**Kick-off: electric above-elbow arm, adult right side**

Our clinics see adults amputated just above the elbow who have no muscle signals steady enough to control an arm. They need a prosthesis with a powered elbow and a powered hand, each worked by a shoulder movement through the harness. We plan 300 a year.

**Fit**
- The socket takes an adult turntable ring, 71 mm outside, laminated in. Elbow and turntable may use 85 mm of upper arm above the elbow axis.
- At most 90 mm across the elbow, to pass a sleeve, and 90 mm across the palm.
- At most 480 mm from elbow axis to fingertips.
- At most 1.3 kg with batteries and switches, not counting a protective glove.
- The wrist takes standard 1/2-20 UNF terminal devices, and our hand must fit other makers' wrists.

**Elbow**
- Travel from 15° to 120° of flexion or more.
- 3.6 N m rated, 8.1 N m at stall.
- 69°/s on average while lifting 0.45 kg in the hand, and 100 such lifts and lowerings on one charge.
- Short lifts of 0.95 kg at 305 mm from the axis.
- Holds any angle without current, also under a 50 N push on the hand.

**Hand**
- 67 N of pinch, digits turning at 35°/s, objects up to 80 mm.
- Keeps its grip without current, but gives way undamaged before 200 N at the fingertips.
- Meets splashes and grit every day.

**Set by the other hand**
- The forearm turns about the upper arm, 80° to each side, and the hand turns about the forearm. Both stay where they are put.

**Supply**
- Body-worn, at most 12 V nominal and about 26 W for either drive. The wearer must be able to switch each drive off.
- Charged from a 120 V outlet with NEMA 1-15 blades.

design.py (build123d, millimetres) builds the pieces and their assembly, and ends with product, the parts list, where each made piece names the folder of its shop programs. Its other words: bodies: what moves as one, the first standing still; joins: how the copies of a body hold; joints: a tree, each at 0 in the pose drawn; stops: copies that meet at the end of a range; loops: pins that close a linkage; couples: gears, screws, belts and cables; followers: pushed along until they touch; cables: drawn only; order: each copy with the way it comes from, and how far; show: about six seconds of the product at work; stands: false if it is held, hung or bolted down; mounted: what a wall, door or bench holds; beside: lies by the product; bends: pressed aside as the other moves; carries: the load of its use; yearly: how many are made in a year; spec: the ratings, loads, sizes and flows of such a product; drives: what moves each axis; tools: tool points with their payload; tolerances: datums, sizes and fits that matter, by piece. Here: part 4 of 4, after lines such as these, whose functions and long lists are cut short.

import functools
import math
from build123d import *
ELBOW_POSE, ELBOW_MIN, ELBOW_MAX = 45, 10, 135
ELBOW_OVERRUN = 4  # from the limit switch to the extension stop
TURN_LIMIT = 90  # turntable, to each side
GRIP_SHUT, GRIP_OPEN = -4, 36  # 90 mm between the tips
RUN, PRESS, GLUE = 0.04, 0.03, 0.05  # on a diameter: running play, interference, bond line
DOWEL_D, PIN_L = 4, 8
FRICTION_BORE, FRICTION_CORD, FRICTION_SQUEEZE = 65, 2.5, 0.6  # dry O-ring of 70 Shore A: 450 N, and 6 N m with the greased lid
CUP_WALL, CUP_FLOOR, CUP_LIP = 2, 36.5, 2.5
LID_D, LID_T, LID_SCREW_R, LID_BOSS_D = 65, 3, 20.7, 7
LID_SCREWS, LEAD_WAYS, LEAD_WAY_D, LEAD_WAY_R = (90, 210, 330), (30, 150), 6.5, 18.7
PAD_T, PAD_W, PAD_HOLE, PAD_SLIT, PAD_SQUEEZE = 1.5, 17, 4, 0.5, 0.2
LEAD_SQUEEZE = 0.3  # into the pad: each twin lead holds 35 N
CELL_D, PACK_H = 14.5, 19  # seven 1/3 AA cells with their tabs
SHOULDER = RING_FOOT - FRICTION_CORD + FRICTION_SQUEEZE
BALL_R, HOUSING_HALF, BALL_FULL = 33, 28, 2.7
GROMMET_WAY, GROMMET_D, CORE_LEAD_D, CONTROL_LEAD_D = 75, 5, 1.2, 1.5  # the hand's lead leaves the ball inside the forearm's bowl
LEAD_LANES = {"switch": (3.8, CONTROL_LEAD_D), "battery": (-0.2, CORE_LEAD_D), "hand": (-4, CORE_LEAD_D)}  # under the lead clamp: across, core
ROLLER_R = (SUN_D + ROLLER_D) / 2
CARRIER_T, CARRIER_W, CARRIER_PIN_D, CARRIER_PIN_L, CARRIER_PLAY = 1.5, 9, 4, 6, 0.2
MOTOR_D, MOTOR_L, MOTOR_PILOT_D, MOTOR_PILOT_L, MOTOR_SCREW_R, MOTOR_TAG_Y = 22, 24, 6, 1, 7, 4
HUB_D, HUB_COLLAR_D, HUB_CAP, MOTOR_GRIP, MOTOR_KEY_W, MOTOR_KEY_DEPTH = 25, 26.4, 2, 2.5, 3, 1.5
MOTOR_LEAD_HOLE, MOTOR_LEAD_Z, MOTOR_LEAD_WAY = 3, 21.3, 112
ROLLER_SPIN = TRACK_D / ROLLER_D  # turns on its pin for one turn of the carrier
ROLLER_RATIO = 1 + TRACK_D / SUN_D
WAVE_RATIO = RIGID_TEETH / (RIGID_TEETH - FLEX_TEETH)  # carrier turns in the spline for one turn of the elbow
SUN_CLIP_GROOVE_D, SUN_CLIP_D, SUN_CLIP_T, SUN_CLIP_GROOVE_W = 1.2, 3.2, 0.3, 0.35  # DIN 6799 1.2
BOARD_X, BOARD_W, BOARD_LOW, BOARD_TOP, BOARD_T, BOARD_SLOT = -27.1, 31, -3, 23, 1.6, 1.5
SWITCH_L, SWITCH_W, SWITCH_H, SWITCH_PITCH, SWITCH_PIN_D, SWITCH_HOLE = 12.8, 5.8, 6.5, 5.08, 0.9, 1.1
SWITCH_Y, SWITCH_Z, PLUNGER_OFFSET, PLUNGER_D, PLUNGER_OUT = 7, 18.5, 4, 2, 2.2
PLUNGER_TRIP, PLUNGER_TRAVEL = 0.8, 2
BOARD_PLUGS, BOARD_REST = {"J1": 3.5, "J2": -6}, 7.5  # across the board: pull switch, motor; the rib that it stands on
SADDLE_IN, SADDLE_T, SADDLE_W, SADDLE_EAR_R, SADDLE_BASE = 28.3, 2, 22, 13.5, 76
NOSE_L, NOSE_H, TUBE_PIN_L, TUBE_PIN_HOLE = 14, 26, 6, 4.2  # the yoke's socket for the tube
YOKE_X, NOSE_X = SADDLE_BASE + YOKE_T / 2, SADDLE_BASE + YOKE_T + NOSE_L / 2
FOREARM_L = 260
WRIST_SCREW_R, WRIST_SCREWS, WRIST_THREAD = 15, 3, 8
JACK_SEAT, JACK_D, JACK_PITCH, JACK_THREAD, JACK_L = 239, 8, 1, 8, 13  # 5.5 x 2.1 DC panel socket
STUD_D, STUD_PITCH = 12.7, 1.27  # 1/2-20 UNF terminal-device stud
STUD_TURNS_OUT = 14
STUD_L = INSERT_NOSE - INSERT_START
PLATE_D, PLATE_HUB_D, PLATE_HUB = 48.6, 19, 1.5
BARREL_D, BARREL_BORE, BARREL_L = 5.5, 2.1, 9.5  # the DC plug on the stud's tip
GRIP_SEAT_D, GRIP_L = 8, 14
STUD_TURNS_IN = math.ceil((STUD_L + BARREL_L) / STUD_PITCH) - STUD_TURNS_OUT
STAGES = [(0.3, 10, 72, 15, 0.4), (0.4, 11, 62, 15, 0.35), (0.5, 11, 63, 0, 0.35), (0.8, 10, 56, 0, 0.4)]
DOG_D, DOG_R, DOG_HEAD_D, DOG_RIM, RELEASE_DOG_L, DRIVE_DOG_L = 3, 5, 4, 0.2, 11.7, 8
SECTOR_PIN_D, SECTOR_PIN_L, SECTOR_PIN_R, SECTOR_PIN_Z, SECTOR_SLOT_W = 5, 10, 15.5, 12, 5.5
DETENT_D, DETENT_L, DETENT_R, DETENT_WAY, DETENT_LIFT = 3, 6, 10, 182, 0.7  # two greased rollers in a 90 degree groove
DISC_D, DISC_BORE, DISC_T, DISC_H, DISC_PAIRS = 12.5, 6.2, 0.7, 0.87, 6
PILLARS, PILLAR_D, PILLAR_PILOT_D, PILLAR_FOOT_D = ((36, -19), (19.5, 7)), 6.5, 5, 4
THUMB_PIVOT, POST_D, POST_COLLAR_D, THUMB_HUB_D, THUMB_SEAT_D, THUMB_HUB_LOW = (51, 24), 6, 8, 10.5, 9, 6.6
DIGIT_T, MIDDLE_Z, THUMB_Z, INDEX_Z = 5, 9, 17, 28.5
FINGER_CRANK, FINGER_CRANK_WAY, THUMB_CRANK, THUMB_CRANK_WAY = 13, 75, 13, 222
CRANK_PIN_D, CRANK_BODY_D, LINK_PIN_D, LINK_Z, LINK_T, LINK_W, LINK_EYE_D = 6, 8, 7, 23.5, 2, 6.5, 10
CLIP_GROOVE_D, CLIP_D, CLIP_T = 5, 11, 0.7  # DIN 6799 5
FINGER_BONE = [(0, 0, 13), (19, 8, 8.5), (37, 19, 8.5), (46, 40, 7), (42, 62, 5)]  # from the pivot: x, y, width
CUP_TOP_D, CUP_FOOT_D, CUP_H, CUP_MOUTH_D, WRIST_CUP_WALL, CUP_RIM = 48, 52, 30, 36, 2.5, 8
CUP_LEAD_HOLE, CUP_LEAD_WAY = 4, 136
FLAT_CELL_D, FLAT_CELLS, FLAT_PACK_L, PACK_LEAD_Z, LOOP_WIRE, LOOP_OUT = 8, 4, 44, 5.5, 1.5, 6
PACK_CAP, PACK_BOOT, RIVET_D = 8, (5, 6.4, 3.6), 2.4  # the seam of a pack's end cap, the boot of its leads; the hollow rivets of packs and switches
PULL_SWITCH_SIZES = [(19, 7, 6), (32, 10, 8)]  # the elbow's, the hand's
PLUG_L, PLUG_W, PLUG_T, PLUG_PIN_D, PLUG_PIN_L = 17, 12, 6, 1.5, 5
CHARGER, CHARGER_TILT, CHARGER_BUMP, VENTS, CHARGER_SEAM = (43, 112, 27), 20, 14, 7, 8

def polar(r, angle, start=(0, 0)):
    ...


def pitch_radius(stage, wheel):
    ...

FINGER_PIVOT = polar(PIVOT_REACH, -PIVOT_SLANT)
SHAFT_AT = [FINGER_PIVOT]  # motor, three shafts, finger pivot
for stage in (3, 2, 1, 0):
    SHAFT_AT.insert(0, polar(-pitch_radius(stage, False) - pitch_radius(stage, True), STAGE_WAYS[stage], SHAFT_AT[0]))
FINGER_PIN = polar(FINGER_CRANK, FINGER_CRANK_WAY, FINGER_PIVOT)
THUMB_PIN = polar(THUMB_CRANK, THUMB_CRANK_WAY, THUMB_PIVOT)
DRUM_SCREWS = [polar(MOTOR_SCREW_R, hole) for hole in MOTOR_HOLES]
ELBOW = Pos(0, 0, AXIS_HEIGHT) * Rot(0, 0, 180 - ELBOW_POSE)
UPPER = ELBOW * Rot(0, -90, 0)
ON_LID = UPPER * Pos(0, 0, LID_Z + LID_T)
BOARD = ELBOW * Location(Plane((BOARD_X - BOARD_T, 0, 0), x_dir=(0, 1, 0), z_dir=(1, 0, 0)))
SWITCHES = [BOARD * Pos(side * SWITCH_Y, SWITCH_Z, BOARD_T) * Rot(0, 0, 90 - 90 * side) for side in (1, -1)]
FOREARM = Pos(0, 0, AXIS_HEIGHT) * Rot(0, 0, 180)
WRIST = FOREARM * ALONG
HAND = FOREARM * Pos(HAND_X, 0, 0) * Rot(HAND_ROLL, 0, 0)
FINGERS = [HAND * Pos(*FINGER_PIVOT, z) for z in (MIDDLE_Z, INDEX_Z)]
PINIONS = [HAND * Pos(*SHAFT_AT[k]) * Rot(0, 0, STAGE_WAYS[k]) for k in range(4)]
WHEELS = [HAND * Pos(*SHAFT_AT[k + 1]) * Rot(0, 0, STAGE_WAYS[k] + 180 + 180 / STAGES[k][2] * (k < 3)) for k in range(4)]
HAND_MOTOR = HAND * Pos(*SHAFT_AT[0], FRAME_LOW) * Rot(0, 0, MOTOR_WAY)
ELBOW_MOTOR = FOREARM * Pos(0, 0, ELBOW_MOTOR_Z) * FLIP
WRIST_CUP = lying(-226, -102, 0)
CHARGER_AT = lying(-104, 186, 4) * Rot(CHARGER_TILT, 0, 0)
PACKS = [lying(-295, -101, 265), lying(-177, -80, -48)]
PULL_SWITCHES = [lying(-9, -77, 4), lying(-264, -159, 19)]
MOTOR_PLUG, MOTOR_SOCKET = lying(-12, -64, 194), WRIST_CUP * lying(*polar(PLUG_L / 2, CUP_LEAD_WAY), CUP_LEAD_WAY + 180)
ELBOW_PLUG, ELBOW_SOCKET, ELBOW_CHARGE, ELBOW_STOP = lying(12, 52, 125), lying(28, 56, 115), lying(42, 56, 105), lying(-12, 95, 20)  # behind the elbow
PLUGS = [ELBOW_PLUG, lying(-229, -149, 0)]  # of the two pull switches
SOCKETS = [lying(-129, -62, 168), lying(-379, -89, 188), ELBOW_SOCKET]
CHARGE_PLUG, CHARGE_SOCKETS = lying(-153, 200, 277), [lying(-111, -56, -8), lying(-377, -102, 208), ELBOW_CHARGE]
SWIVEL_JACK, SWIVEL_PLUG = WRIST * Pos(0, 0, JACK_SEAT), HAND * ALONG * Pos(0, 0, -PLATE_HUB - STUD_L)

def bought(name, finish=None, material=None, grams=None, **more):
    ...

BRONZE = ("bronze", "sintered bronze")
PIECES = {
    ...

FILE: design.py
    "Hand switch": bought("five-position harness pull switch, reversing, 30 V 3 A", "stainless steel", "stainless steel 304", 12),
    "Stop switch": bought("plug-in on/off switch 30 V 3 A", "black plastic", "ABS", 4),
    "Plug": bought("keyed two-pin plug 3 A", "black plastic", "PVC", 2),
    "Socket": bought("keyed two-pole line socket 3 A", "black plastic", "PVC", 2),
    "Motor plug": bought("keyed two-pin plug 3 A, close pins", "black plastic", "PVC", 2),
    "Motor socket": bought("keyed two-pole line socket 3 A, close pins", "black plastic", "PVC", 2),
    "Charge plug": bought("keyed two-pin plug 3 A, wide pins", "black plastic", "PVC", 2),
    "Charge socket": bought("keyed two-pole line socket 3 A, wide pins", "black plastic", "PVC", 2),
    "Swivel jack": bought(f"JACK {BARREL_D}x{BARREL_BORE}"),
    "Swivel plug": bought(f"coaxial DC plug {BARREL_D} x {BARREL_BORE}, 2 A", "nickel", "brass C360", 3),
    "Friction ring": bought(f"ORING {FRICTION_BORE}x{FRICTION_CORD}", "black rubber"),
    "Charger": bought("plug-in NiCd charger 120 V, 150 mA up to 16 V, with thermal cut-back to a trickle", "#262626 plastic", "ABS", 180),
    "Grommet": bought("slit rubber grommet 2.8 x 5", "black rubber", "rubber NBR"),
    "Disc springs": bought(f"stack of {2 * DISC_PAIRS} disc springs DIN 2093 A 12.5, in nested pairs", "blackened steel", "spring steel"),
    "Small bush": bought("sintered bronze bush 2 x 4 x 3", *BRONZE),
    "Middle bush": bought("sintered bronze bush 3 x 5 x 3", *BRONZE),
    "Large bush": bought("sintered bronze bush 4 x 6 x 3", *BRONZE),
    "Pivot bush": bought("sintered bronze bush 6 x 8 x 3", *BRONZE),
    "Sleeve bush": bought("sintered bronze bush 8 x 10 x 3", *BRONZE),
    "Pivot washer": bought("penny washer 4.3 x 18 x 1", "stainless steel", "stainless steel 304"),
    "Plate washer": bought("ISO7089 M3"),
    "Turntable pin": bought(f"ISO2338 {DOWEL_D}x{PIN_L}"),
    "Yoke dowel": bought(f"ISO2338 {DOWEL_D}x{PIN_L}"),
    "Tube pin": bought(f"ISO2338 {DOWEL_D}x{TUBE_PIN_L}"),
    "Carrier pin": bought(f"ISO2338 {CARRIER_PIN_D}x{CARRIER_PIN_L}"),
    "Drive dog": bought(f"half-length grooved pin ISO 8745 {DOG_D} x {DRIVE_DOG_L}", "steel", "free-cutting steel 11SMnPb30"),
    "Detent roller": bought(f"hardened roller DIN 5402 {DETENT_D} x {DETENT_L}", "steel", "bearing steel 100Cr6"),
    "Sector pin": bought(f"heavy coiled pin ISO 8748 {SECTOR_PIN_D} x {SECTOR_PIN_L}", "stainless steel", "stainless steel 420"),
    "Link clip": bought(f"DIN6799 {CLIP_GROOVE_D}"),
    "Sun clip": bought(f"E-clip DIN 6799, size {SUN_CLIP_GROOVE_D}", "blackened steel", "spring steel"),
    "Core screw": bought("ISO10642 M3x10"),
    "Core washer": bought("wide washer ISO 7093 M3", "stainless steel", "stainless steel 304"),
    "Core nut": bought("ISO4032 M3"),
    "Former screw": bought("ISO4762 M2.5x6"),
    "Small insert": bought("INSERT M3x6"),
    "Pivot insert": bought("INSERT M4x6"),
    "Clinch nut": bought("CLINCH M4"),
    "Breakaway nut": bought("ISO4035 M6"),  # set, then locked with thread compound, as are all screws in metal
    "Yoke screw": bought("ISO10642 M3x10"),
    "Lid screw": bought("ISO7380 M3x10", "blackened steel"),  # with a locking patch, as the wrist screws have: they stay as set
    "Lead clamp screw": bought("ISO7380 M2.5x8", "blackened steel"),
    "Housing screw": bought("ISO4762 M3x12"),
    "Strap screw": bought("ISO7380 M4x12"),
    "Clamp screw": bought("ISO4762 M2.5x12"),
    "Pivot screw": bought("ISO7380 M4x8"),
    "Idler screw": bought("ISO7380 M4x16"),
    "Wrist screw": bought("ISO10642 M2.5x8"),
    "Foot screw": bought("ISO10642 M3x8", "blackened steel"),
    "Plate screw": bought("ISO7380 M3x6"),
    "Motor screw": bought("ISO10642 M2x6"),
    "Drum screw": bought("ISO10642 M2x6"),
    "Bar screw": bought("ISO4762 M2x6", "blackened steel"),
}
for piece_name, piece in PIECES.items():
    if "bought" not in piece:
        piece["folder"] = piece_name.lower().replace(" ", "_")


def spot(frame, x=0, y=0, z=0):
    return [round(v, 4) for v in (frame * Pos(x, y, z)).position]


def way(frame, x=0, y=0, z=0):
    return [round(v, 6) for v in ((frame * Pos(x, y, z)).position - frame.position).normalized()]


def copies(**counts):
    """Copy names: Roller=2 gives both rollers, Stop_pin=[2] only the second pin."""
    return [f"{name.replace('_', ' ')}-{k}" for name, count in counts.items() for k in (count if isinstance(count, list) else range(1, count + 1))]


def hinge(name, on, moves, frame, at=(0, 0), sense=1, **more):
    return {"name": name, "type": "hinge", "on": on, "moves": moves, "at": spot(frame, *at), "axis": way(frame, z=sense), **more}


def put(names, frame=None, travel=0, x=0, y=0, z=0, **more):
    return {"put": [names] if isinstance(names, str) else names, **({"from": way(frame, x, y, z), "travel": travel} if frame else {}), **more}


def group(name, *steps):
    return {"group": name, "steps": list(steps)}


def twirled(stage, wheel=True):
    """A helical wheel or pinion turns as it slides into mesh."""
    return {"lead": (-2 if wheel else 2) * math.pi * pitch_radius(stage, wheel) / math.tan(math.radians(STAGES[stage][3])), "at": spot((WHEELS if wheel else PINIONS)[stage])}


def cable(d, finish, *runs, aside=0):
    """A cable through runs of (body, frame, points); one core of a pair runs `aside` of them, and on the lid the pair lies flat."""
    points = [(body, Vector(spot(frame, *at)), frame is ON_LID) for body, frame, run in runs for at in run]
    ahead = [(b[1] - a[1]).normalized() for a, b in zip(points, points[1:])]
    through, side, flat = [], Vector(0.1, 0.1, 1), Vector(way(ON_LID, y=1))
    for (body, at, on_lid), a, b in zip(points, ahead[:1] + ahead, ahead + ahead[-1:]):
        heading, side = (a + b).normalized(), flat * side.dot(flat) if on_lid else side
        side = (side - heading * side.dot(heading)).normalized()
        through.append([body, [round(v, 2) for v in at + side * aside], [round(v, 3) for v in heading]])
    return {"d": d, "finish": finish, "through": through}


WORLD = Location()
KIT = copies(Spare_glove=1, Hand_switch=1, Plug=[2], Charge_plug=1, Stop_switch=2, Charger=1, Long_fabric=1, Short_fabric=1)

BODIES = {
    "socket": copies(Socket_ring=1, Turntable_pin=1),
    "elbow body": copies(Friction_ring=1, Battery_cup=1, Elbow_battery=1, Clamp_lid=1, Small_insert=5, Lid_screw=3, Outer_housing=1, Inner_housing=1, Housing_screw=2,
                         Lead_pad=1, Lead_clamp=1, Lead_clamp_screw=2, Pivot_insert=1, Grommet=1, Thrust_washer=1, Limit_board=1, Limit_switch=2, Idler_bush=1, Idler_screw=1),
    "first plunger": ["Switch plunger-1"],
    "second plunger": ["Switch plunger-2"],
    "forearm": copies(Flexible_spline=1, Tang_plug=1, Elbow_motor=1, Yoke=1, Outer_arm=1, Inner_arm=1, Yoke_dowel=4, Yoke_screw=2, Clinch_nut=1, Forearm_tube=1, Forearm_cover=1,
                      Strap_spacer=1, Drive_strap=1, Strap_screw=1, Clamp_screw=1, Pivot_washer=1, Pivot_screw=1, Tube_pin=2,
                      Roller_race=1, Elbow_lock_drum=1, Drum_screw=len(DRUM_SCREWS), Wrist_housing=1, Swivel_jack=1, Wrist_washer=1, Wrist_plate=1, Wrist_screw=WRIST_SCREWS),
    "wave generator": copies(Carrier_plate=2, Carrier_pin=2),
    "first roller": ["Roller-1"],
    "second roller": ["Roller-2"],
    "elbow rotor": copies(Elbow_rotor=1, Elbow_lock_driver=1, Elbow_lock_spring=1, Sun_sleeve=1, Sun_clip=1),  # sun and spring have 7 degrees of play on it
    "wrist": ["Wrist insert-1"],
    "hand": copies(End_plate=1, Stud=1, Swivel_plug=1, Foot_screw=2, Hand_frame=1, Bearing_plate=1, Pillar=2, Thumb_post=1, Plate_washer=3, Plate_screw=3, Small_bush=2, Middle_bush=2, Large_bush=2, Sleeve_bush=1,
                   Pivot_bush=1, Hand_motor=1, Motor_screw=2, Lock_drum=1, Finger_core=1, Ring_finger_pad=1, Little_finger_pad=1, Core_screw=1, Core_washer=1, Core_nut=1,
                   Inner_former=1, Outer_former=1, Former_screw=4, Hand_shell=1),
    "hand rotor": copies(Hand_rotor=1, Motor_pinion=1),
    "first shaft": copies(First_shaft=1, First_wheel=1),
    "second shaft": copies(Second_shaft=1, Second_wheel=1, Release_dog=1, Drive_dog=1, Lock_cam=1, Lock_spring=1),  # wheel and spring have 7 degrees of play on it
    "third shaft": copies(Third_shaft=1, Third_wheel=1),
    "fingers": copies(Finger=1, Index_finger=1, Finger_cover=2, Finger_pin=1, Finger_shaft=1, Finger_sleeve=1, Sector=1, Sector_pin=1, Detent_roller=2,
                      Disc_springs=1, Breakaway_nut=1),  # an overload lifts the sector and frees the fingers
    "thumb": copies(Thumb=1, Thumb_cover=1, Thumb_hub=1, Thumb_pin=1, Link_clip=1),
    "link": ["Link-1"],
}

PRESSED = [("Turntable pin-1", "Socket ring-1"), ("Sector pin-1", "Sector-1"), *[(name, "Yoke-1") for name in copies(Yoke_dowel=4, Tube_pin=2)],
           *[(f"Small insert-{k}", "Battery cup-1") for k in (1, 2, 3)],
           *[(f"Small insert-{k}", "Outer housing-1") for k in (4, 5)], ("Pivot insert-1", "Inner housing-1"),
           *[(f"Carrier pin-{k}", f"Carrier plate-{n}") for k in (1, 2) for n in (1, 2)], ("Clinch nut-1", "Outer arm-1"), ("Stud-1", "End plate-1"),
           *[(name, "Hand frame-1") for name in copies(Pillar=2, Thumb_post=1, Small_bush=1, Middle_bush=1, Large_bush=1, Sleeve_bush=1)],
           *[(name, "Bearing plate-1") for name in copies(Small_bush=[2], Large_bush=[2], Pivot_bush=1, Lock_drum=1)], ("Middle bush-2", "Lock drum-1"),
           ("First wheel-1", "First shaft-1"), ("Release dog-1", "Second wheel-1"), ("Drive dog-1", "Second wheel-1"), ("Lock cam-1", "Second shaft-1"), ("Third wheel-1", "Third shaft-1"),
           ("Finger pin-1", "Finger-1"), ("Finger pin-1", "Index finger-1"), ("Thumb hub-1", "Thumb-1"), ("Thumb pin-1", "Thumb-1")]
GLUED = [("Elbow lock driver-1", "Elbow rotor-1"), ("Motor pinion-1", "Hand rotor-1"), ("Forearm cover-1", "Forearm tube-1"), ("Wrist housing-1", "Forearm tube-1"), ("Wrist housing-1", "Forearm cover-1"),
         ("Forearm tube-1", "Yoke-1"), ("Swivel plug-1", "Stud-1"), ("Tang plug-1", "Flexible spline-1"),
         ("Elbow motor-1", "Flexible spline-1")]  # epoxy; a ring in the bored seat centres the sun while it cures, and the moulded keys take the torque

# Press seats that alone hold a loaded pin or post are held closer than the other fits
CLOSE_FITS = {name: {"features": [{"at": list(at), "size": band} for at in places]} for name, band, places in (
    ("Finger pin", "js6", [((CRANK_PIN_D + PRESS) / 2, 0, z) for z in (MIDDLE_Z, INDEX_Z)]),
    *[(finger, "H6", [(*polar(FINGER_CRANK, FINGER_CRANK_WAY), 0)]) for finger in ("Finger", "Index finger")],
    ("Thumb pin", "js6", [((CRANK_PIN_D + PRESS) / 2, 0, THUMB_Z)]),
    *[(name, "js6", [((PILLAR_FOOT_D + PRESS) / 2, 0, 0)]) for name in ("Pillar", "Thumb post")])}

JOINTS = [
    hinge("turntable", "socket", "elbow body", UPPER, range=[-TURN_LIMIT, TURN_LIMIT], holds_by=["Friction ring-1", "Socket ring-1"], lifted=True),
    hinge("elbow", "elbow body", "forearm", ELBOW, range=[ELBOW_MIN - ELBOW_POSE, ELBOW_MAX - ELBOW_POSE]),
    hinge("wrist", "forearm", "wrist", WRIST, holds_by=["Wrist washer-1", "Wrist insert-1"]),
    {"name": "stud", "type": "screw", "on": "wrist", "moves": "hand", "at": spot(HAND), "axis": way(HAND, x=-1), "pitch": STUD_PITCH, "range": [-360 * STUD_TURNS_IN, 360 * STUD_TURNS_OUT],
     "comes_out": True, "lifted": True},
    hinge("grip", "hand", "fingers", HAND, FINGER_PIVOT, -1, range=[GRIP_SHUT, GRIP_OPEN]),
    hinge("thumb", "hand", "thumb", HAND, THUMB_PIVOT),
    hinge("link", "fingers", "link", HAND, FINGER_PIN),
    *[hinge(name, "hand", name, HAND, at, -1) for name, at in zip(("hand rotor", "first shaft", "second shaft", "third shaft"), SHAFT_AT)],
    hinge("wave generator", "forearm", "wave generator", FOREARM),
    hinge("elbow rotor", "forearm", "elbow rotor", FOREARM),
    *[hinge(name, "wave generator", name, FOREARM, (side * ROLLER_R, 0)) for name, side in (("first roller", 1), ("second roller", -1))],
    *[{"name": name, "type": "slide", "on": "elbow body", "moves": name, "at": spot(place, -PLUNGER_OFFSET, 0, SWITCH_H), "axis": way(place, z=-1), "range": [0, PLUNGER_TRAVEL]}
      for name, place in zip(("first plunger", "second plunger"), SWITCHES)],
]

COUPLES = [
    {"follows": "elbow rotor", "drive": "elbow", "ratio": -WAVE_RATIO * ROLLER_RATIO, "between": ["Sun sleeve-1", "Flexible spline-1"]},
    *[{"follows": follows, "drive": "elbow rotor", "ratio": turns / ROLLER_RATIO, "between": pair, "friction": True, "planet": True} for follows, turns, pair in (
        ("wave generator", 1, ["Roller-1", "Roller race-1"]), ("first roller", -ROLLER_SPIN, ["Roller-1", "Sun sleeve-1"]), ("second roller", -ROLLER_SPIN, ["Roller-2", "Sun sleeve-1"]))],
    *[{"follows": follows, "drive": drive, "ratio": -STAGES[k][2] / STAGES[k][1], "between": pair} for k, follows, drive, pair in (
        (3, "third shaft", "grip", ["Third shaft-1", "Sector-1"]), (2, "second shaft", "third shaft", ["Second shaft-1", "Third wheel-1"]),
        (1, "first shaft", "second shaft", ["First shaft-1", "Second wheel-1"]), (0, "hand rotor", "first shaft", ["Motor pinion-1", "First wheel-1"]))],
]

ORDER = [
    put("Outer housing-1"),
    put(copies(Small_insert=[4, 5]), ELBOW, 10, z=-1),
    group("limit board", put("Limit board-1"), *[put(copies(Limit_switch=[k], Switch_plunger=[k]), BOARD, 15, z=1) for k in (1, 2)]),
    put("@limit board", ELBOW, 30, z=-1),
    group("wave generator", put("Carrier plate-1"), put(copies(Carrier_pin=2), FOREARM, 15, z=1), put(copies(Roller=2), FOREARM, 15, z=1), put("Carrier plate-2", FOREARM, 10, z=1)),
    group("elbow motor", put(copies(Elbow_motor=1, Elbow_rotor=1)), put("Elbow lock drum-1", ELBOW_MOTOR, 15, z=1), put(copies(Drum_screw=len(DRUM_SCREWS)), ELBOW_MOTOR, 15, z=1),
          *[put(name, ELBOW_MOTOR, 15, z=1) for name in copies(Elbow_lock_driver=1, Elbow_lock_spring=1, Sun_sleeve=1)], put("Sun clip-1", ELBOW_MOTOR, 15, x=-1)),
    group("elbow drive", put("Flexible spline-1"), put("Tang plug-1", FOREARM, 55, z=-1), put("@elbow motor", FOREARM, 40, z=-1), put("Roller race-1", FOREARM, 15, z=-1),
          put("@wave generator", FOREARM, 15, z=-1)),  # a clamp squeezes rim and race oval while the rollers go in
    put("@elbow drive", ELBOW, 45, z=-1),
    group("battery cup", put("Battery cup-1"), put(copies(Small_insert=3), UPPER, 10, z=1)),
    put("@battery cup", ELBOW, 55, z=-1),
    put(copies(Elbow_switch=1, Plug=1, Motor_plug=1), WORLD, 3, z=1),  # their leads go through ring, lid and cup, and into the open housing
    put("Grommet-1", ELBOW, 10, z=-1),
    group("inner housing", put("Inner housing-1"), put("Pivot insert-1", ELBOW, 10, z=-1), put("Thrust washer-1", ELBOW, 20, z=1)),
    put("@inner housing", ELBOW, 40, z=-1),
    put(copies(Housing_screw=2), ELBOW, 40, z=-1),
    put("Friction ring-1", UPPER, 10, z=1),
    group("socket ring", put("Socket ring-1"), put("Turntable pin-1", UPPER, 25, z=1)),
    put("@socket ring", UPPER, 10, z=1),
    put("Elbow battery-1", UPPER, 40, z=1),
    put("Clamp lid-1", UPPER, 25, z=1),
    put(copies(Lid_screw=3), UPPER, 25, z=1),
    put("Lead pad-1", UPPER, 20, z=1),
    put("Lead clamp-1", UPPER, 20, z=1),
    put(copies(Lead_clamp_screw=2), UPPER, 25, z=1),
    group("wrist", put("Wrist housing-1"), put("Swivel jack-1", WRIST, 35, z=1), put("Wrist insert-1", WRIST, 20, z=1), put("Wrist washer-1", WRIST, 10, z=1),
          put("Wrist plate-1", WRIST, 10, z=1), put(copies(Wrist_screw=WRIST_SCREWS), WRIST, 15, z=1)),
    group("outer arm", put("Outer arm-1"), put("Clinch nut-1", FOREARM, 10, z=-1)),
    group("forearm", put("Yoke-1"), put(copies(Yoke_dowel=2), FOREARM, 10, z=1), put(copies(Yoke_dowel=[3, 4]), FOREARM, 10, z=-1), put("@outer arm", FOREARM, 10, z=1),
          put("Yoke screw-1", FOREARM, 15, z=1), put("Inner arm-1", FOREARM, 10, z=-1), put("Yoke screw-2", FOREARM, 15, z=-1),
          put("Forearm tube-1", WRIST, 30, z=1), put("Tube pin-1", FOREARM, 25, z=1), put("Tube pin-2", FOREARM, 25, z=-1), put("Forearm cover-1", WRIST, FOREARM_L + 10, z=1),
          put("@wrist", WRIST, 35, z=1), put("Strap spacer-1", FOREARM, 10, z=1)),
    put("@forearm", FOREARM, 60, x=1),
    put("Drive strap-1", FOREARM, 10, z=1),
    put(copies(Strap_screw=1, Pivot_washer=1), FOREARM, 15, z=1),
    put("Pivot screw-1", FOREARM, 15, z=1),
    put("Clamp screw-1", FOREARM, 20, y=1),
    put("Idler bush-1", FOREARM, 10, z=-1),
    put("Idler screw-1", FOREARM, 20, z=-1),
    group("hand motor", put(copies(Hand_motor=1, Hand_rotor=1)), put("Motor pinion-1", HAND, 10, z=1)),
    group("first shaft", put("First shaft-1"), put("First wheel-1", HAND, 12, z=-1)),
    group("third shaft", put("Third shaft-1"), put("Third wheel-1", HAND, 12, z=-1)),
    group("second wheel", put("Second wheel-1"), put("Release dog-1", HAND, 15, z=-1), put("Drive dog-1", HAND, 10, z=1)),
    group("back-lock", put("Second shaft-1"), put("@second wheel", HAND, 20, z=1), put("Lock cam-1", HAND, 15, z=1), put("Lock spring-1", HAND, 15, z=1)),  # the spring is wound up over the long dog
    group("fast shafts", put("@first shaft"), put("@back-lock", HAND, 25, z=1, **twirled(1))),
    group("soft fingers", put("Finger core-1"), put("Ring finger pad-1", in_place="poured"), put("Little finger pad-1", in_place="poured")),
    group("sector", put("Sector-1"), put("Sector pin-1", HAND, 10, z=1)),
    *[group(name, put(bone), put(cover, in_place="poured")) for name, bone, cover in (("middle finger", "Finger-1", "Finger cover-1"), ("index finger", "Index finger-1", "Finger cover-2"))],
    group("thumb", put("Thumb-1"), put("Thumb cover-1", in_place="poured"), put("Thumb hub-1", HAND, 25, z=-1), put("Thumb pin-1", HAND, 20, z=1)),
    group("finger unit", put("@middle finger"), put(copies(Detent_roller=2, Finger_pin=1), HAND, 20, z=1), put("@sector", HAND, 30, z=1), put("Finger shaft-1", HAND, 50, z=1),
          put("Finger sleeve-1", HAND, 20, z=-1)),
    group("bearing plate", put("Bearing plate-1"), put("Lock drum-1", HAND, 10, z=-1), put(copies(Small_bush=[2], Middle_bush=[2], Large_bush=[2], Pivot_bush=1), HAND, 10, z=1)),
    group("end plate", put("End plate-1"), put("Stud-1", HAND, 40, x=1), put("Swivel plug-1", HAND, 20, x=-1)),
    group("hand", put("Hand frame-1"), put(copies(Small_bush=1, Middle_bush=1, Large_bush=1, Sleeve_bush=1, Pillar=2, Thumb_post=1), HAND, 10, z=1),
          put("Core screw-1", HAND, 25, z=1), put("@soft fingers", HAND, 15, z=-1), put("Core washer-1", HAND, 15, z=-1), put("Core nut-1", HAND, 15, z=-1),
          put("@third shaft", HAND, 25, z=1), put("@fast shafts", HAND, 25, z=1), put("@hand motor", HAND, 15, z=-1, **twirled(0, False)), put(copies(Motor_screw=2), HAND, 30, z=1),
          put("@finger unit", HAND, 45, z=1),
          put("Disc springs-1", HAND, 30, z=-1), put("Breakaway nut-1", HAND, 30, z=-1), put("@thumb", HAND, 25, z=1), put("@bearing plate", HAND, 25, z=1),
          put(copies(Plate_washer=3), HAND, 10, z=1), put(copies(Plate_screw=3), HAND, 15, z=1), put("Link-1", HAND, 15, z=1), put("Link clip-1", HAND, 15, y=1), put("@index finger", HAND, 20, z=1),
          put("Inner former-1", HAND, 55, z=-1), put(copies(Former_screw=2), HAND, 40, z=-1), put("Outer former-1", HAND, 40, z=1), put(copies(Former_screw=[3, 4]), HAND, 25, z=1),
          put("@end plate", HAND, 15, x=-1), put(copies(Foot_screw=2), HAND, 35, x=-1), put("Hand shell-1", HAND, 170, x=1)),
    put("@hand", HAND, 35, x=1),
    put(copies(Socket=len(SOCKETS), Charge_socket=len(CHARGE_SOCKETS), Motor_socket=1), WORLD, 80, z=1),
    put(copies(Spare_glove=1, Wrist_cup=1, Hand_battery=2, Hand_switch=1, Plug=[2], Charge_plug=1, Stop_switch=2, Charger=1, Long_fabric=1), WORLD, 80, z=1),
    put(copies(Cup_bar=1, Short_fabric=1), WORLD, 20, z=1),
    put(copies(Bar_screw=2), WORLD, 15, z=1),
]


def floor(d, *points):
    """A run that lies on the floor; a third number lifts a point over another lead."""
    return "socket", WORLD, [(x, y, d / 2 + 0.5 + sum(lift)) for x, y, *lift in points]


def plugged(place):
    return "socket", place, [(-4, 0, PLUG_T / 2), (0, 0, PLUG_T / 2)]


def switched(k, across=0):
    length, _, height = PULL_SWITCH_SIZES[k - 1]
    return "socket", PULL_SWITCHES[k - 1], [(length / 2 + 4, across, height / 2 - 1), (length / 2, across, height / 2 - 1)]


def backwards(run):
    return *run[:2], run[2][::-1]


def up_the_cup(k, aside, *heights):
    return "elbow body", UPPER, [(*polar(LEAD_WAY_R + 0.8, LEAD_WAYS[k] + aside), z) for z in heights]


def clamped(lane, k, out=0):
    """Up through window k, and under the lead clamp; a lead that leaves it on the far side loops back over it."""
    (across, d), side, (x, y) = LEAD_LANES[lane], 1 - 2 * k, polar(LEAD_WAY_R, LEAD_WAYS[0], (out, 0))
    level = PAD_T - PAD_SQUEEZE - LEAD_SQUEEZE + d / 2
    run = [(x, y, -LID_T), (x, y, PAD_T), (x - 3, y + (across - y) / 3, 6 + 2 * out), (7.5, across + 0.6, level + 1), *[(along, across, level) for along in (4.8, 3, -3, -4.8)]]
    return "elbow body", ON_LID, [(side * along, *rest) for along, *rest in run + [(-10, across, level + 5), (-4.8, across, level + 10)] * k]


def packed(k, across):
    return "socket", PACKS[k - 1], [(FLAT_PACK_L / 2 + x, across, z) for x, z in ((PACK_BOOT[0], PACK_LEAD_Z), (LOOP_OUT + 2, PACK_LEAD_Z - 0.2))]


WHITE, BLACK = "#e8e6e0 plastic", "black rubber"
POLES = [(1, "red plastic"), (-1, BLACK)]
SOCKET_X = BOARD_X - BOARD_T - 2.5  # the line of the plugs behind the limit board

# Elbow rail: 8.75 V from the pack in the cup, 3 A at stall, which its resettable 1.35 A fuse cuts in about 4 s; its lead ends in a socket outside the arm, which
#   takes the on/off switch; then the plug of the reversing pull switch, which shorts the motor at rest with no fuse in that loop; the white lead to J1 on the
#   limit board; the two limit switches and their diodes; J2 and the motor.
# Hand rail: 12 V from a loose pack, 0.95 A at stall, which its resettable 0.35 A fuse cuts in about 2 s while the back-lock keeps the grip; its socket, the
#   on/off switch, the plug of the hand's pull switch, and that switch's socket in the wrist cup; then the hand's plug and black twin lead through battery cup,
#   elbow, a slack loop in the forearm's bowl and the tube to the jack in the wrist; the plug on the stud, and on to the motor. The kit lies unplugged.
# Charging: each pack has a second socket with the charger's key. 150 mA go into the elbow's pack until its cut-out opens, then a trickle; 7 to 15 mA into a
#   hand pack, through its 220 ohm.
# Stop: both pull switches spring back to rest when let go, and each rail has its on/off switch, worn on the harness.
CABLES = [
    *[cable(CORE_LEAD_D, BLACK, ("elbow body", UPPER, [(*polar(CELL_D + out, LEAD_WAYS[1]), z) for out, z in ((1, SHOULDER - 5), (2.8, SHOULDER))]), clamped("battery", 1, -0.7),
            ("socket", UPPER, [(-20, 5, 73), (-27.5, 10.5, 75.5), (-34.5, 18, 76.5)]), floor(CORE_LEAD_D, (35, -63, 0.5), (35, -45), (40, -10), (40, 25)), plugged(ELBOW_SOCKET),
            aside=pole * CORE_LEAD_D / 2) for pole, _ in POLES],
    *[cable(CORE_LEAD_D, BLACK, backwards(plugged(ELBOW_SOCKET * Pos(0, -1.3))), floor(CORE_LEAD_D, (38, 46.5, 2)), plugged(ELBOW_CHARGE), aside=pole * CORE_LEAD_D / 2) for pole, _ in POLES],
    *[cable(CORE_LEAD_D, BLACK, backwards(switched(1, 2.2)), floor(CORE_LEAD_D, (22, -70, 0.5), (29, -58), (30, -42), (33, -10), (29, 25)), plugged(ELBOW_PLUG), aside=pole * CORE_LEAD_D / 2) for pole, _ in POLES],
    *[cable(CONTROL_LEAD_D, WHITE, ("elbow body", ELBOW, [(SOCKET_X, BOARD_PLUGS["J1"] + pole, 6), (-32.3, 7, 12.5)]), up_the_cup(0, 0, CUP_FLOOR + 3, SHOULDER), clamped("switch", 0),
            ("socket", UPPER, [(-9, 10, 68), (-14, 19, 73), (-22.5, 24, 76)]), floor(2 * CONTROL_LEAD_D, (29, -74, 9), (17, -75, 4)), switched(1), aside=pole * CONTROL_LEAD_D / 2)
      for pole, _ in POLES],
    *[cable(CORE_LEAD_D, finish, ("elbow body", ELBOW, [(SOCKET_X, BOARD_PLUGS["J2"] + pole, 6), (SOCKET_X - 0.5, -4.5, 18), (-28.5, 1, 24.8), (-22.5, 6, 23.4), (*polar(21, 145), 21.6),
                                                        (*polar(20.8, 122), 21.2), (*polar(17.8, 108), 21.4)]),
            ("forearm", FOREARM, [(*polar(14.8, 78), 21.6), (*polar(15.6, MOTOR_LEAD_WAY - 10), 21.3), (*polar(HUB_D / 2, MOTOR_LEAD_WAY), MOTOR_LEAD_Z),
                                  (-3.3, 8.3, MOTOR_LEAD_Z + 0.45), (-0.8, pole * MOTOR_TAG_Y, MOTOR_LEAD_Z + 0.3)]), aside=pole * CORE_LEAD_D / 2) for pole, finish in POLES],
    *[cable(CORE_LEAD_D, BLACK, ("hand", HAND_MOTOR, [(0.8, pole * MOTOR_TAG_Y, -MOTOR_L - 1.3)]),
            ("hand", HAND, [(29, 0, -28), (27, 5.5, -26.2), (24, 7, -21), (18, 4, -14), (11.5, 0.5, -8), (6.5, 0, -1.6), (GRIP_L - PLATE_HUB - STUD_L, 0, 0)]), aside=pole * CORE_LEAD_D / 2) for pole, _ in POLES],
    *[cable(CORE_LEAD_D, BLACK, ("forearm", SWIVEL_JACK, [(0, 0, -JACK_L), (0, 0, -JACK_L - 5)]),
            ("forearm", FOREARM, [(NOSE_X, 0, 0), (SADDLE_BASE + 4, 0, 2), (69, -1, 8), (62, -9, 16), (50, -17, 15), (39, -20, 11), (34.5, -16, 3),
                                  (36, -5, 0), (36.5, 8, 0), (35.5, 16.5, 0)]),
            ("elbow body", ELBOW, [*[(*polar(BALL_R + out, GROMMET_WAY), 0) for out in (2.5, -2, -4.5)], (*polar(26, GROMMET_WAY + 11), -1), (*polar(27, 110), -3), (-20, 18.5, -4.5), (-26.5, 14, -6.5), (-31.5, 11.5, -13)]),
            up_the_cup(1, 4, CUP_FLOOR + 3, SHOULDER), clamped("hand", 1, 0.7),
            ("socket", UPPER, [(-19, 6, 75.5), (-27, 14, 77.5), (-33, 22, 76)]), floor(2 * CORE_LEAD_D, (18, -62), (5, -60, 3)), plugged(MOTOR_PLUG),
            aside=pole * CORE_LEAD_D / 2) for pole, _ in POLES],
    cable(3, BLACK, backwards(plugged(MOTOR_SOCKET)), ("socket", WRIST_CUP, [(*polar(CUP_FOOT_D / 2 + out, CUP_LEAD_WAY), CUP_LEAD_HOLE) for out in (-4, 3)]),
          floor(3, (-257, -82), (-264, -98), (-260, -116), (-248, -129), (-232, -134), (-215, -131), (-201, -120), (-195, -102), (-201, -84), (-218, -73), (-240, -73), (-260, -80),
                (-268, -98), (-263, -120), (-248, -135), (-240, -143)), switched(2, 1.6)),
    cable(3, BLACK, backwards(switched(2, -1.6)), plugged(PLUGS[1])),
    cable(2.4, WHITE, packed(2, -1.3), floor(2.4, (-149, -109), (-139, -110), (-127, -99), (-122, -80), (-119, -60), (-110, -64), (-105, -84), (-106, -104), (-114, -111), (-120, -100), (-117, -80), (-120, -67, 2.4)), plugged(SOCKETS[0])),
    cable(2.4, WHITE, packed(2, 1.3), floor(2.4, (-148, -106), (-140, -107), (-130, -97), (-125, -80), (-121, -62, 2.4), (-111, -63, 2.4), (-107.5, -84, 2), (-108, -102, 2.4), (-114, -108, 2.4),
                                            (-119, -98, 2.4), (-119.5, -80, 2.4), (-123, -64, 4.8), (-120, -55, 2)), plugged(CHARGE_SOCKETS[0])),
    cable(2.4, WHITE, packed(1, -1.3), floor(2.4, (-304, -134), (-313, -132), (-319, -128), (-338, -113), (-351, -107, 2), (-357, -116, 2.4), (-347, -128, 2.4), (-333, -140, 2.4), (-320, -143, 2.4),
                                             (-321, -131, 2.4), (-338, -116, 2.4), (-353, -101, 4), (-366, -91, 2)), plugged(SOCKETS[1])),
    cable(2.4, WHITE, packed(1, 1.3), floor(2.4, (-302, -142), (-318, -147), (-335, -141), (-350, -128), (-358, -115), (-351, -110), (-337, -119), (-324, -132), (-324, -140), (-336, -136, 2.4), (-354, -118, 2.4), (-365, -101, 1)), plugged(CHARGE_SOCKETS[1])),

    cable(3, BLACK, ("socket", CHARGER_AT, [(0, y, CHARGER[2] / 2) for y in (-1.5, -7)]), floor(3, (-114, 172, 1), (-127, 184)),
          floor(3, (-120, 212), (-98, 235), (-99, 285), (-121, 365), (-137, 378), (-147, 360), (-134, 305), (-118, 292), (-111, 310), (-126, 360), (-136, 370), (-141, 355), (-127, 295, 3), (-121, 235)),  # the hank behind it
          ("socket", WORLD, [(-125, 216, 5), (-133, 206, 11), (-146, 212, 11)]), plugged(CHARGE_PLUG)),
]

product = {
    "name": "Electric above-elbow prosthesis",
    "yearly": 300,
    "pieces": PIECES,
    "bodies": BODIES,
    "joins": [*[[*pair, "press"] for pair in PRESSED], *[[*pair, "glue"] for pair in GLUED], ["Drive strap-1", "Flexible spline-1", "clamp"], ["Hand shell-1", "End plate-1", "snap"],
              *[[f"Limit switch-{k}", "Limit board-1", "solder"] for k in (1, 2)], ["Finger cover-1", "Finger-1", "overmould"], ["Finger cover-2", "Index finger-1", "overmould"],
              ["Thumb cover-1", "Thumb-1", "overmould"], *[[pad, "Finger core-1", "overmould"] for pad in copies(Ring_finger_pad=1, Little_finger_pad=1)]],
    "tolerances": CLOSE_FITS,
    "joints": JOINTS,
    "stops": [*[{"joint": "turntable", "at": side * TURN_LIMIT, "between": ["Clamp lid-1", "Turntable pin-1"]} for side in (1, -1)],
              {"joint": "elbow", "at": ELBOW_MIN - ELBOW_OVERRUN - ELBOW_POSE, "between": ["Inner arm-1", "Inner housing-1"]},
              {"joint": "grip", "at": GRIP_OPEN, "between": ["Sector pin-1", "Bearing plate-1"]},
              {"joint": "stud", "at": 360 * STUD_TURNS_OUT, "between": ["End plate-1", "Wrist insert-1"]}],
    "loops": [{"between": ["link", "thumb"], "at": spot(HAND, *THUMB_PIN, LINK_Z), "axis": way(HAND, z=1)}],
    "couples": COUPLES,
    "followers": [{"joint": name, "between": [plunger, "Flexible spline-1"], "toward": -1} for name, plunger in (("first plunger", "Switch plunger-1"), ("second plunger", "Switch plunger-2"))],
    "bends": [["Roller race-1", "Roller-1"], ["Roller race-1", "Roller-2"]],
    "drives": [{"joint": "elbow", "by": ["Elbow motor-1", "Elbow rotor-1"], "rated": 3.6, "peak": 8.1, "speed": 69, "brake": True},  # the back-lock
               {"joint": "grip", "by": ["Hand motor-1", "Hand rotor-1"], "rated": 4, "peak": 10, "speed": 35}],
    "tools": [{"on": "Hand shell-1", "at": spot(HAND, 105, 15, THUMB_Z), "payload_kg": 0.45}],
    "cables": CABLES,
    "order": ORDER,
    "show": [{"move": {"turntable": -60}, "seconds": 0.9}, {"move": {"stud": 360 * STUD_TURNS_OUT - 2}, "seconds": 1, "steady": True},
             {"move": {"grip": GRIP_OPEN, "elbow": -15, "wrist": -45}, "seconds": 1}, {"move": {"grip": GRIP_SHUT}, "seconds": 1},
             {"move": {"elbow": ELBOW_MAX - ELBOW_POSE, "wrist": 60}, "seconds": 1.6}, {"move": {"elbow": 20, "wrist": 0, "grip": 20, "turntable": -20}, "seconds": 1.1}],
    "stands": False,
    "mounted": ["Socket ring-1"],
    "beside": KIT,
    "carries": [{"on": ["Hand frame-1"], "newtons": 9.3, "way": way(FOREARM, y=-1)}],  # the greatest lift, 0.95 kg
    "spec": {"grams": 1180,
             "volts": 12, "watts": 26, "mates": [["Stud-1", "1/2-20"]],
             "loads": [{"joint": "elbow", "newton_metres": 8.1}, {"on": "Hand frame-1", "newtons": 50, "way": way(FOREARM, y=-1), "at": spot(HAND, *FINGER_PIVOT)},
                       {"on": "Finger-1", "newtons": 67, "way": way(HAND, 1, -0.5), "at": spot(FINGERS[0], *FINGER_BONE[-1][:2])}]},
}
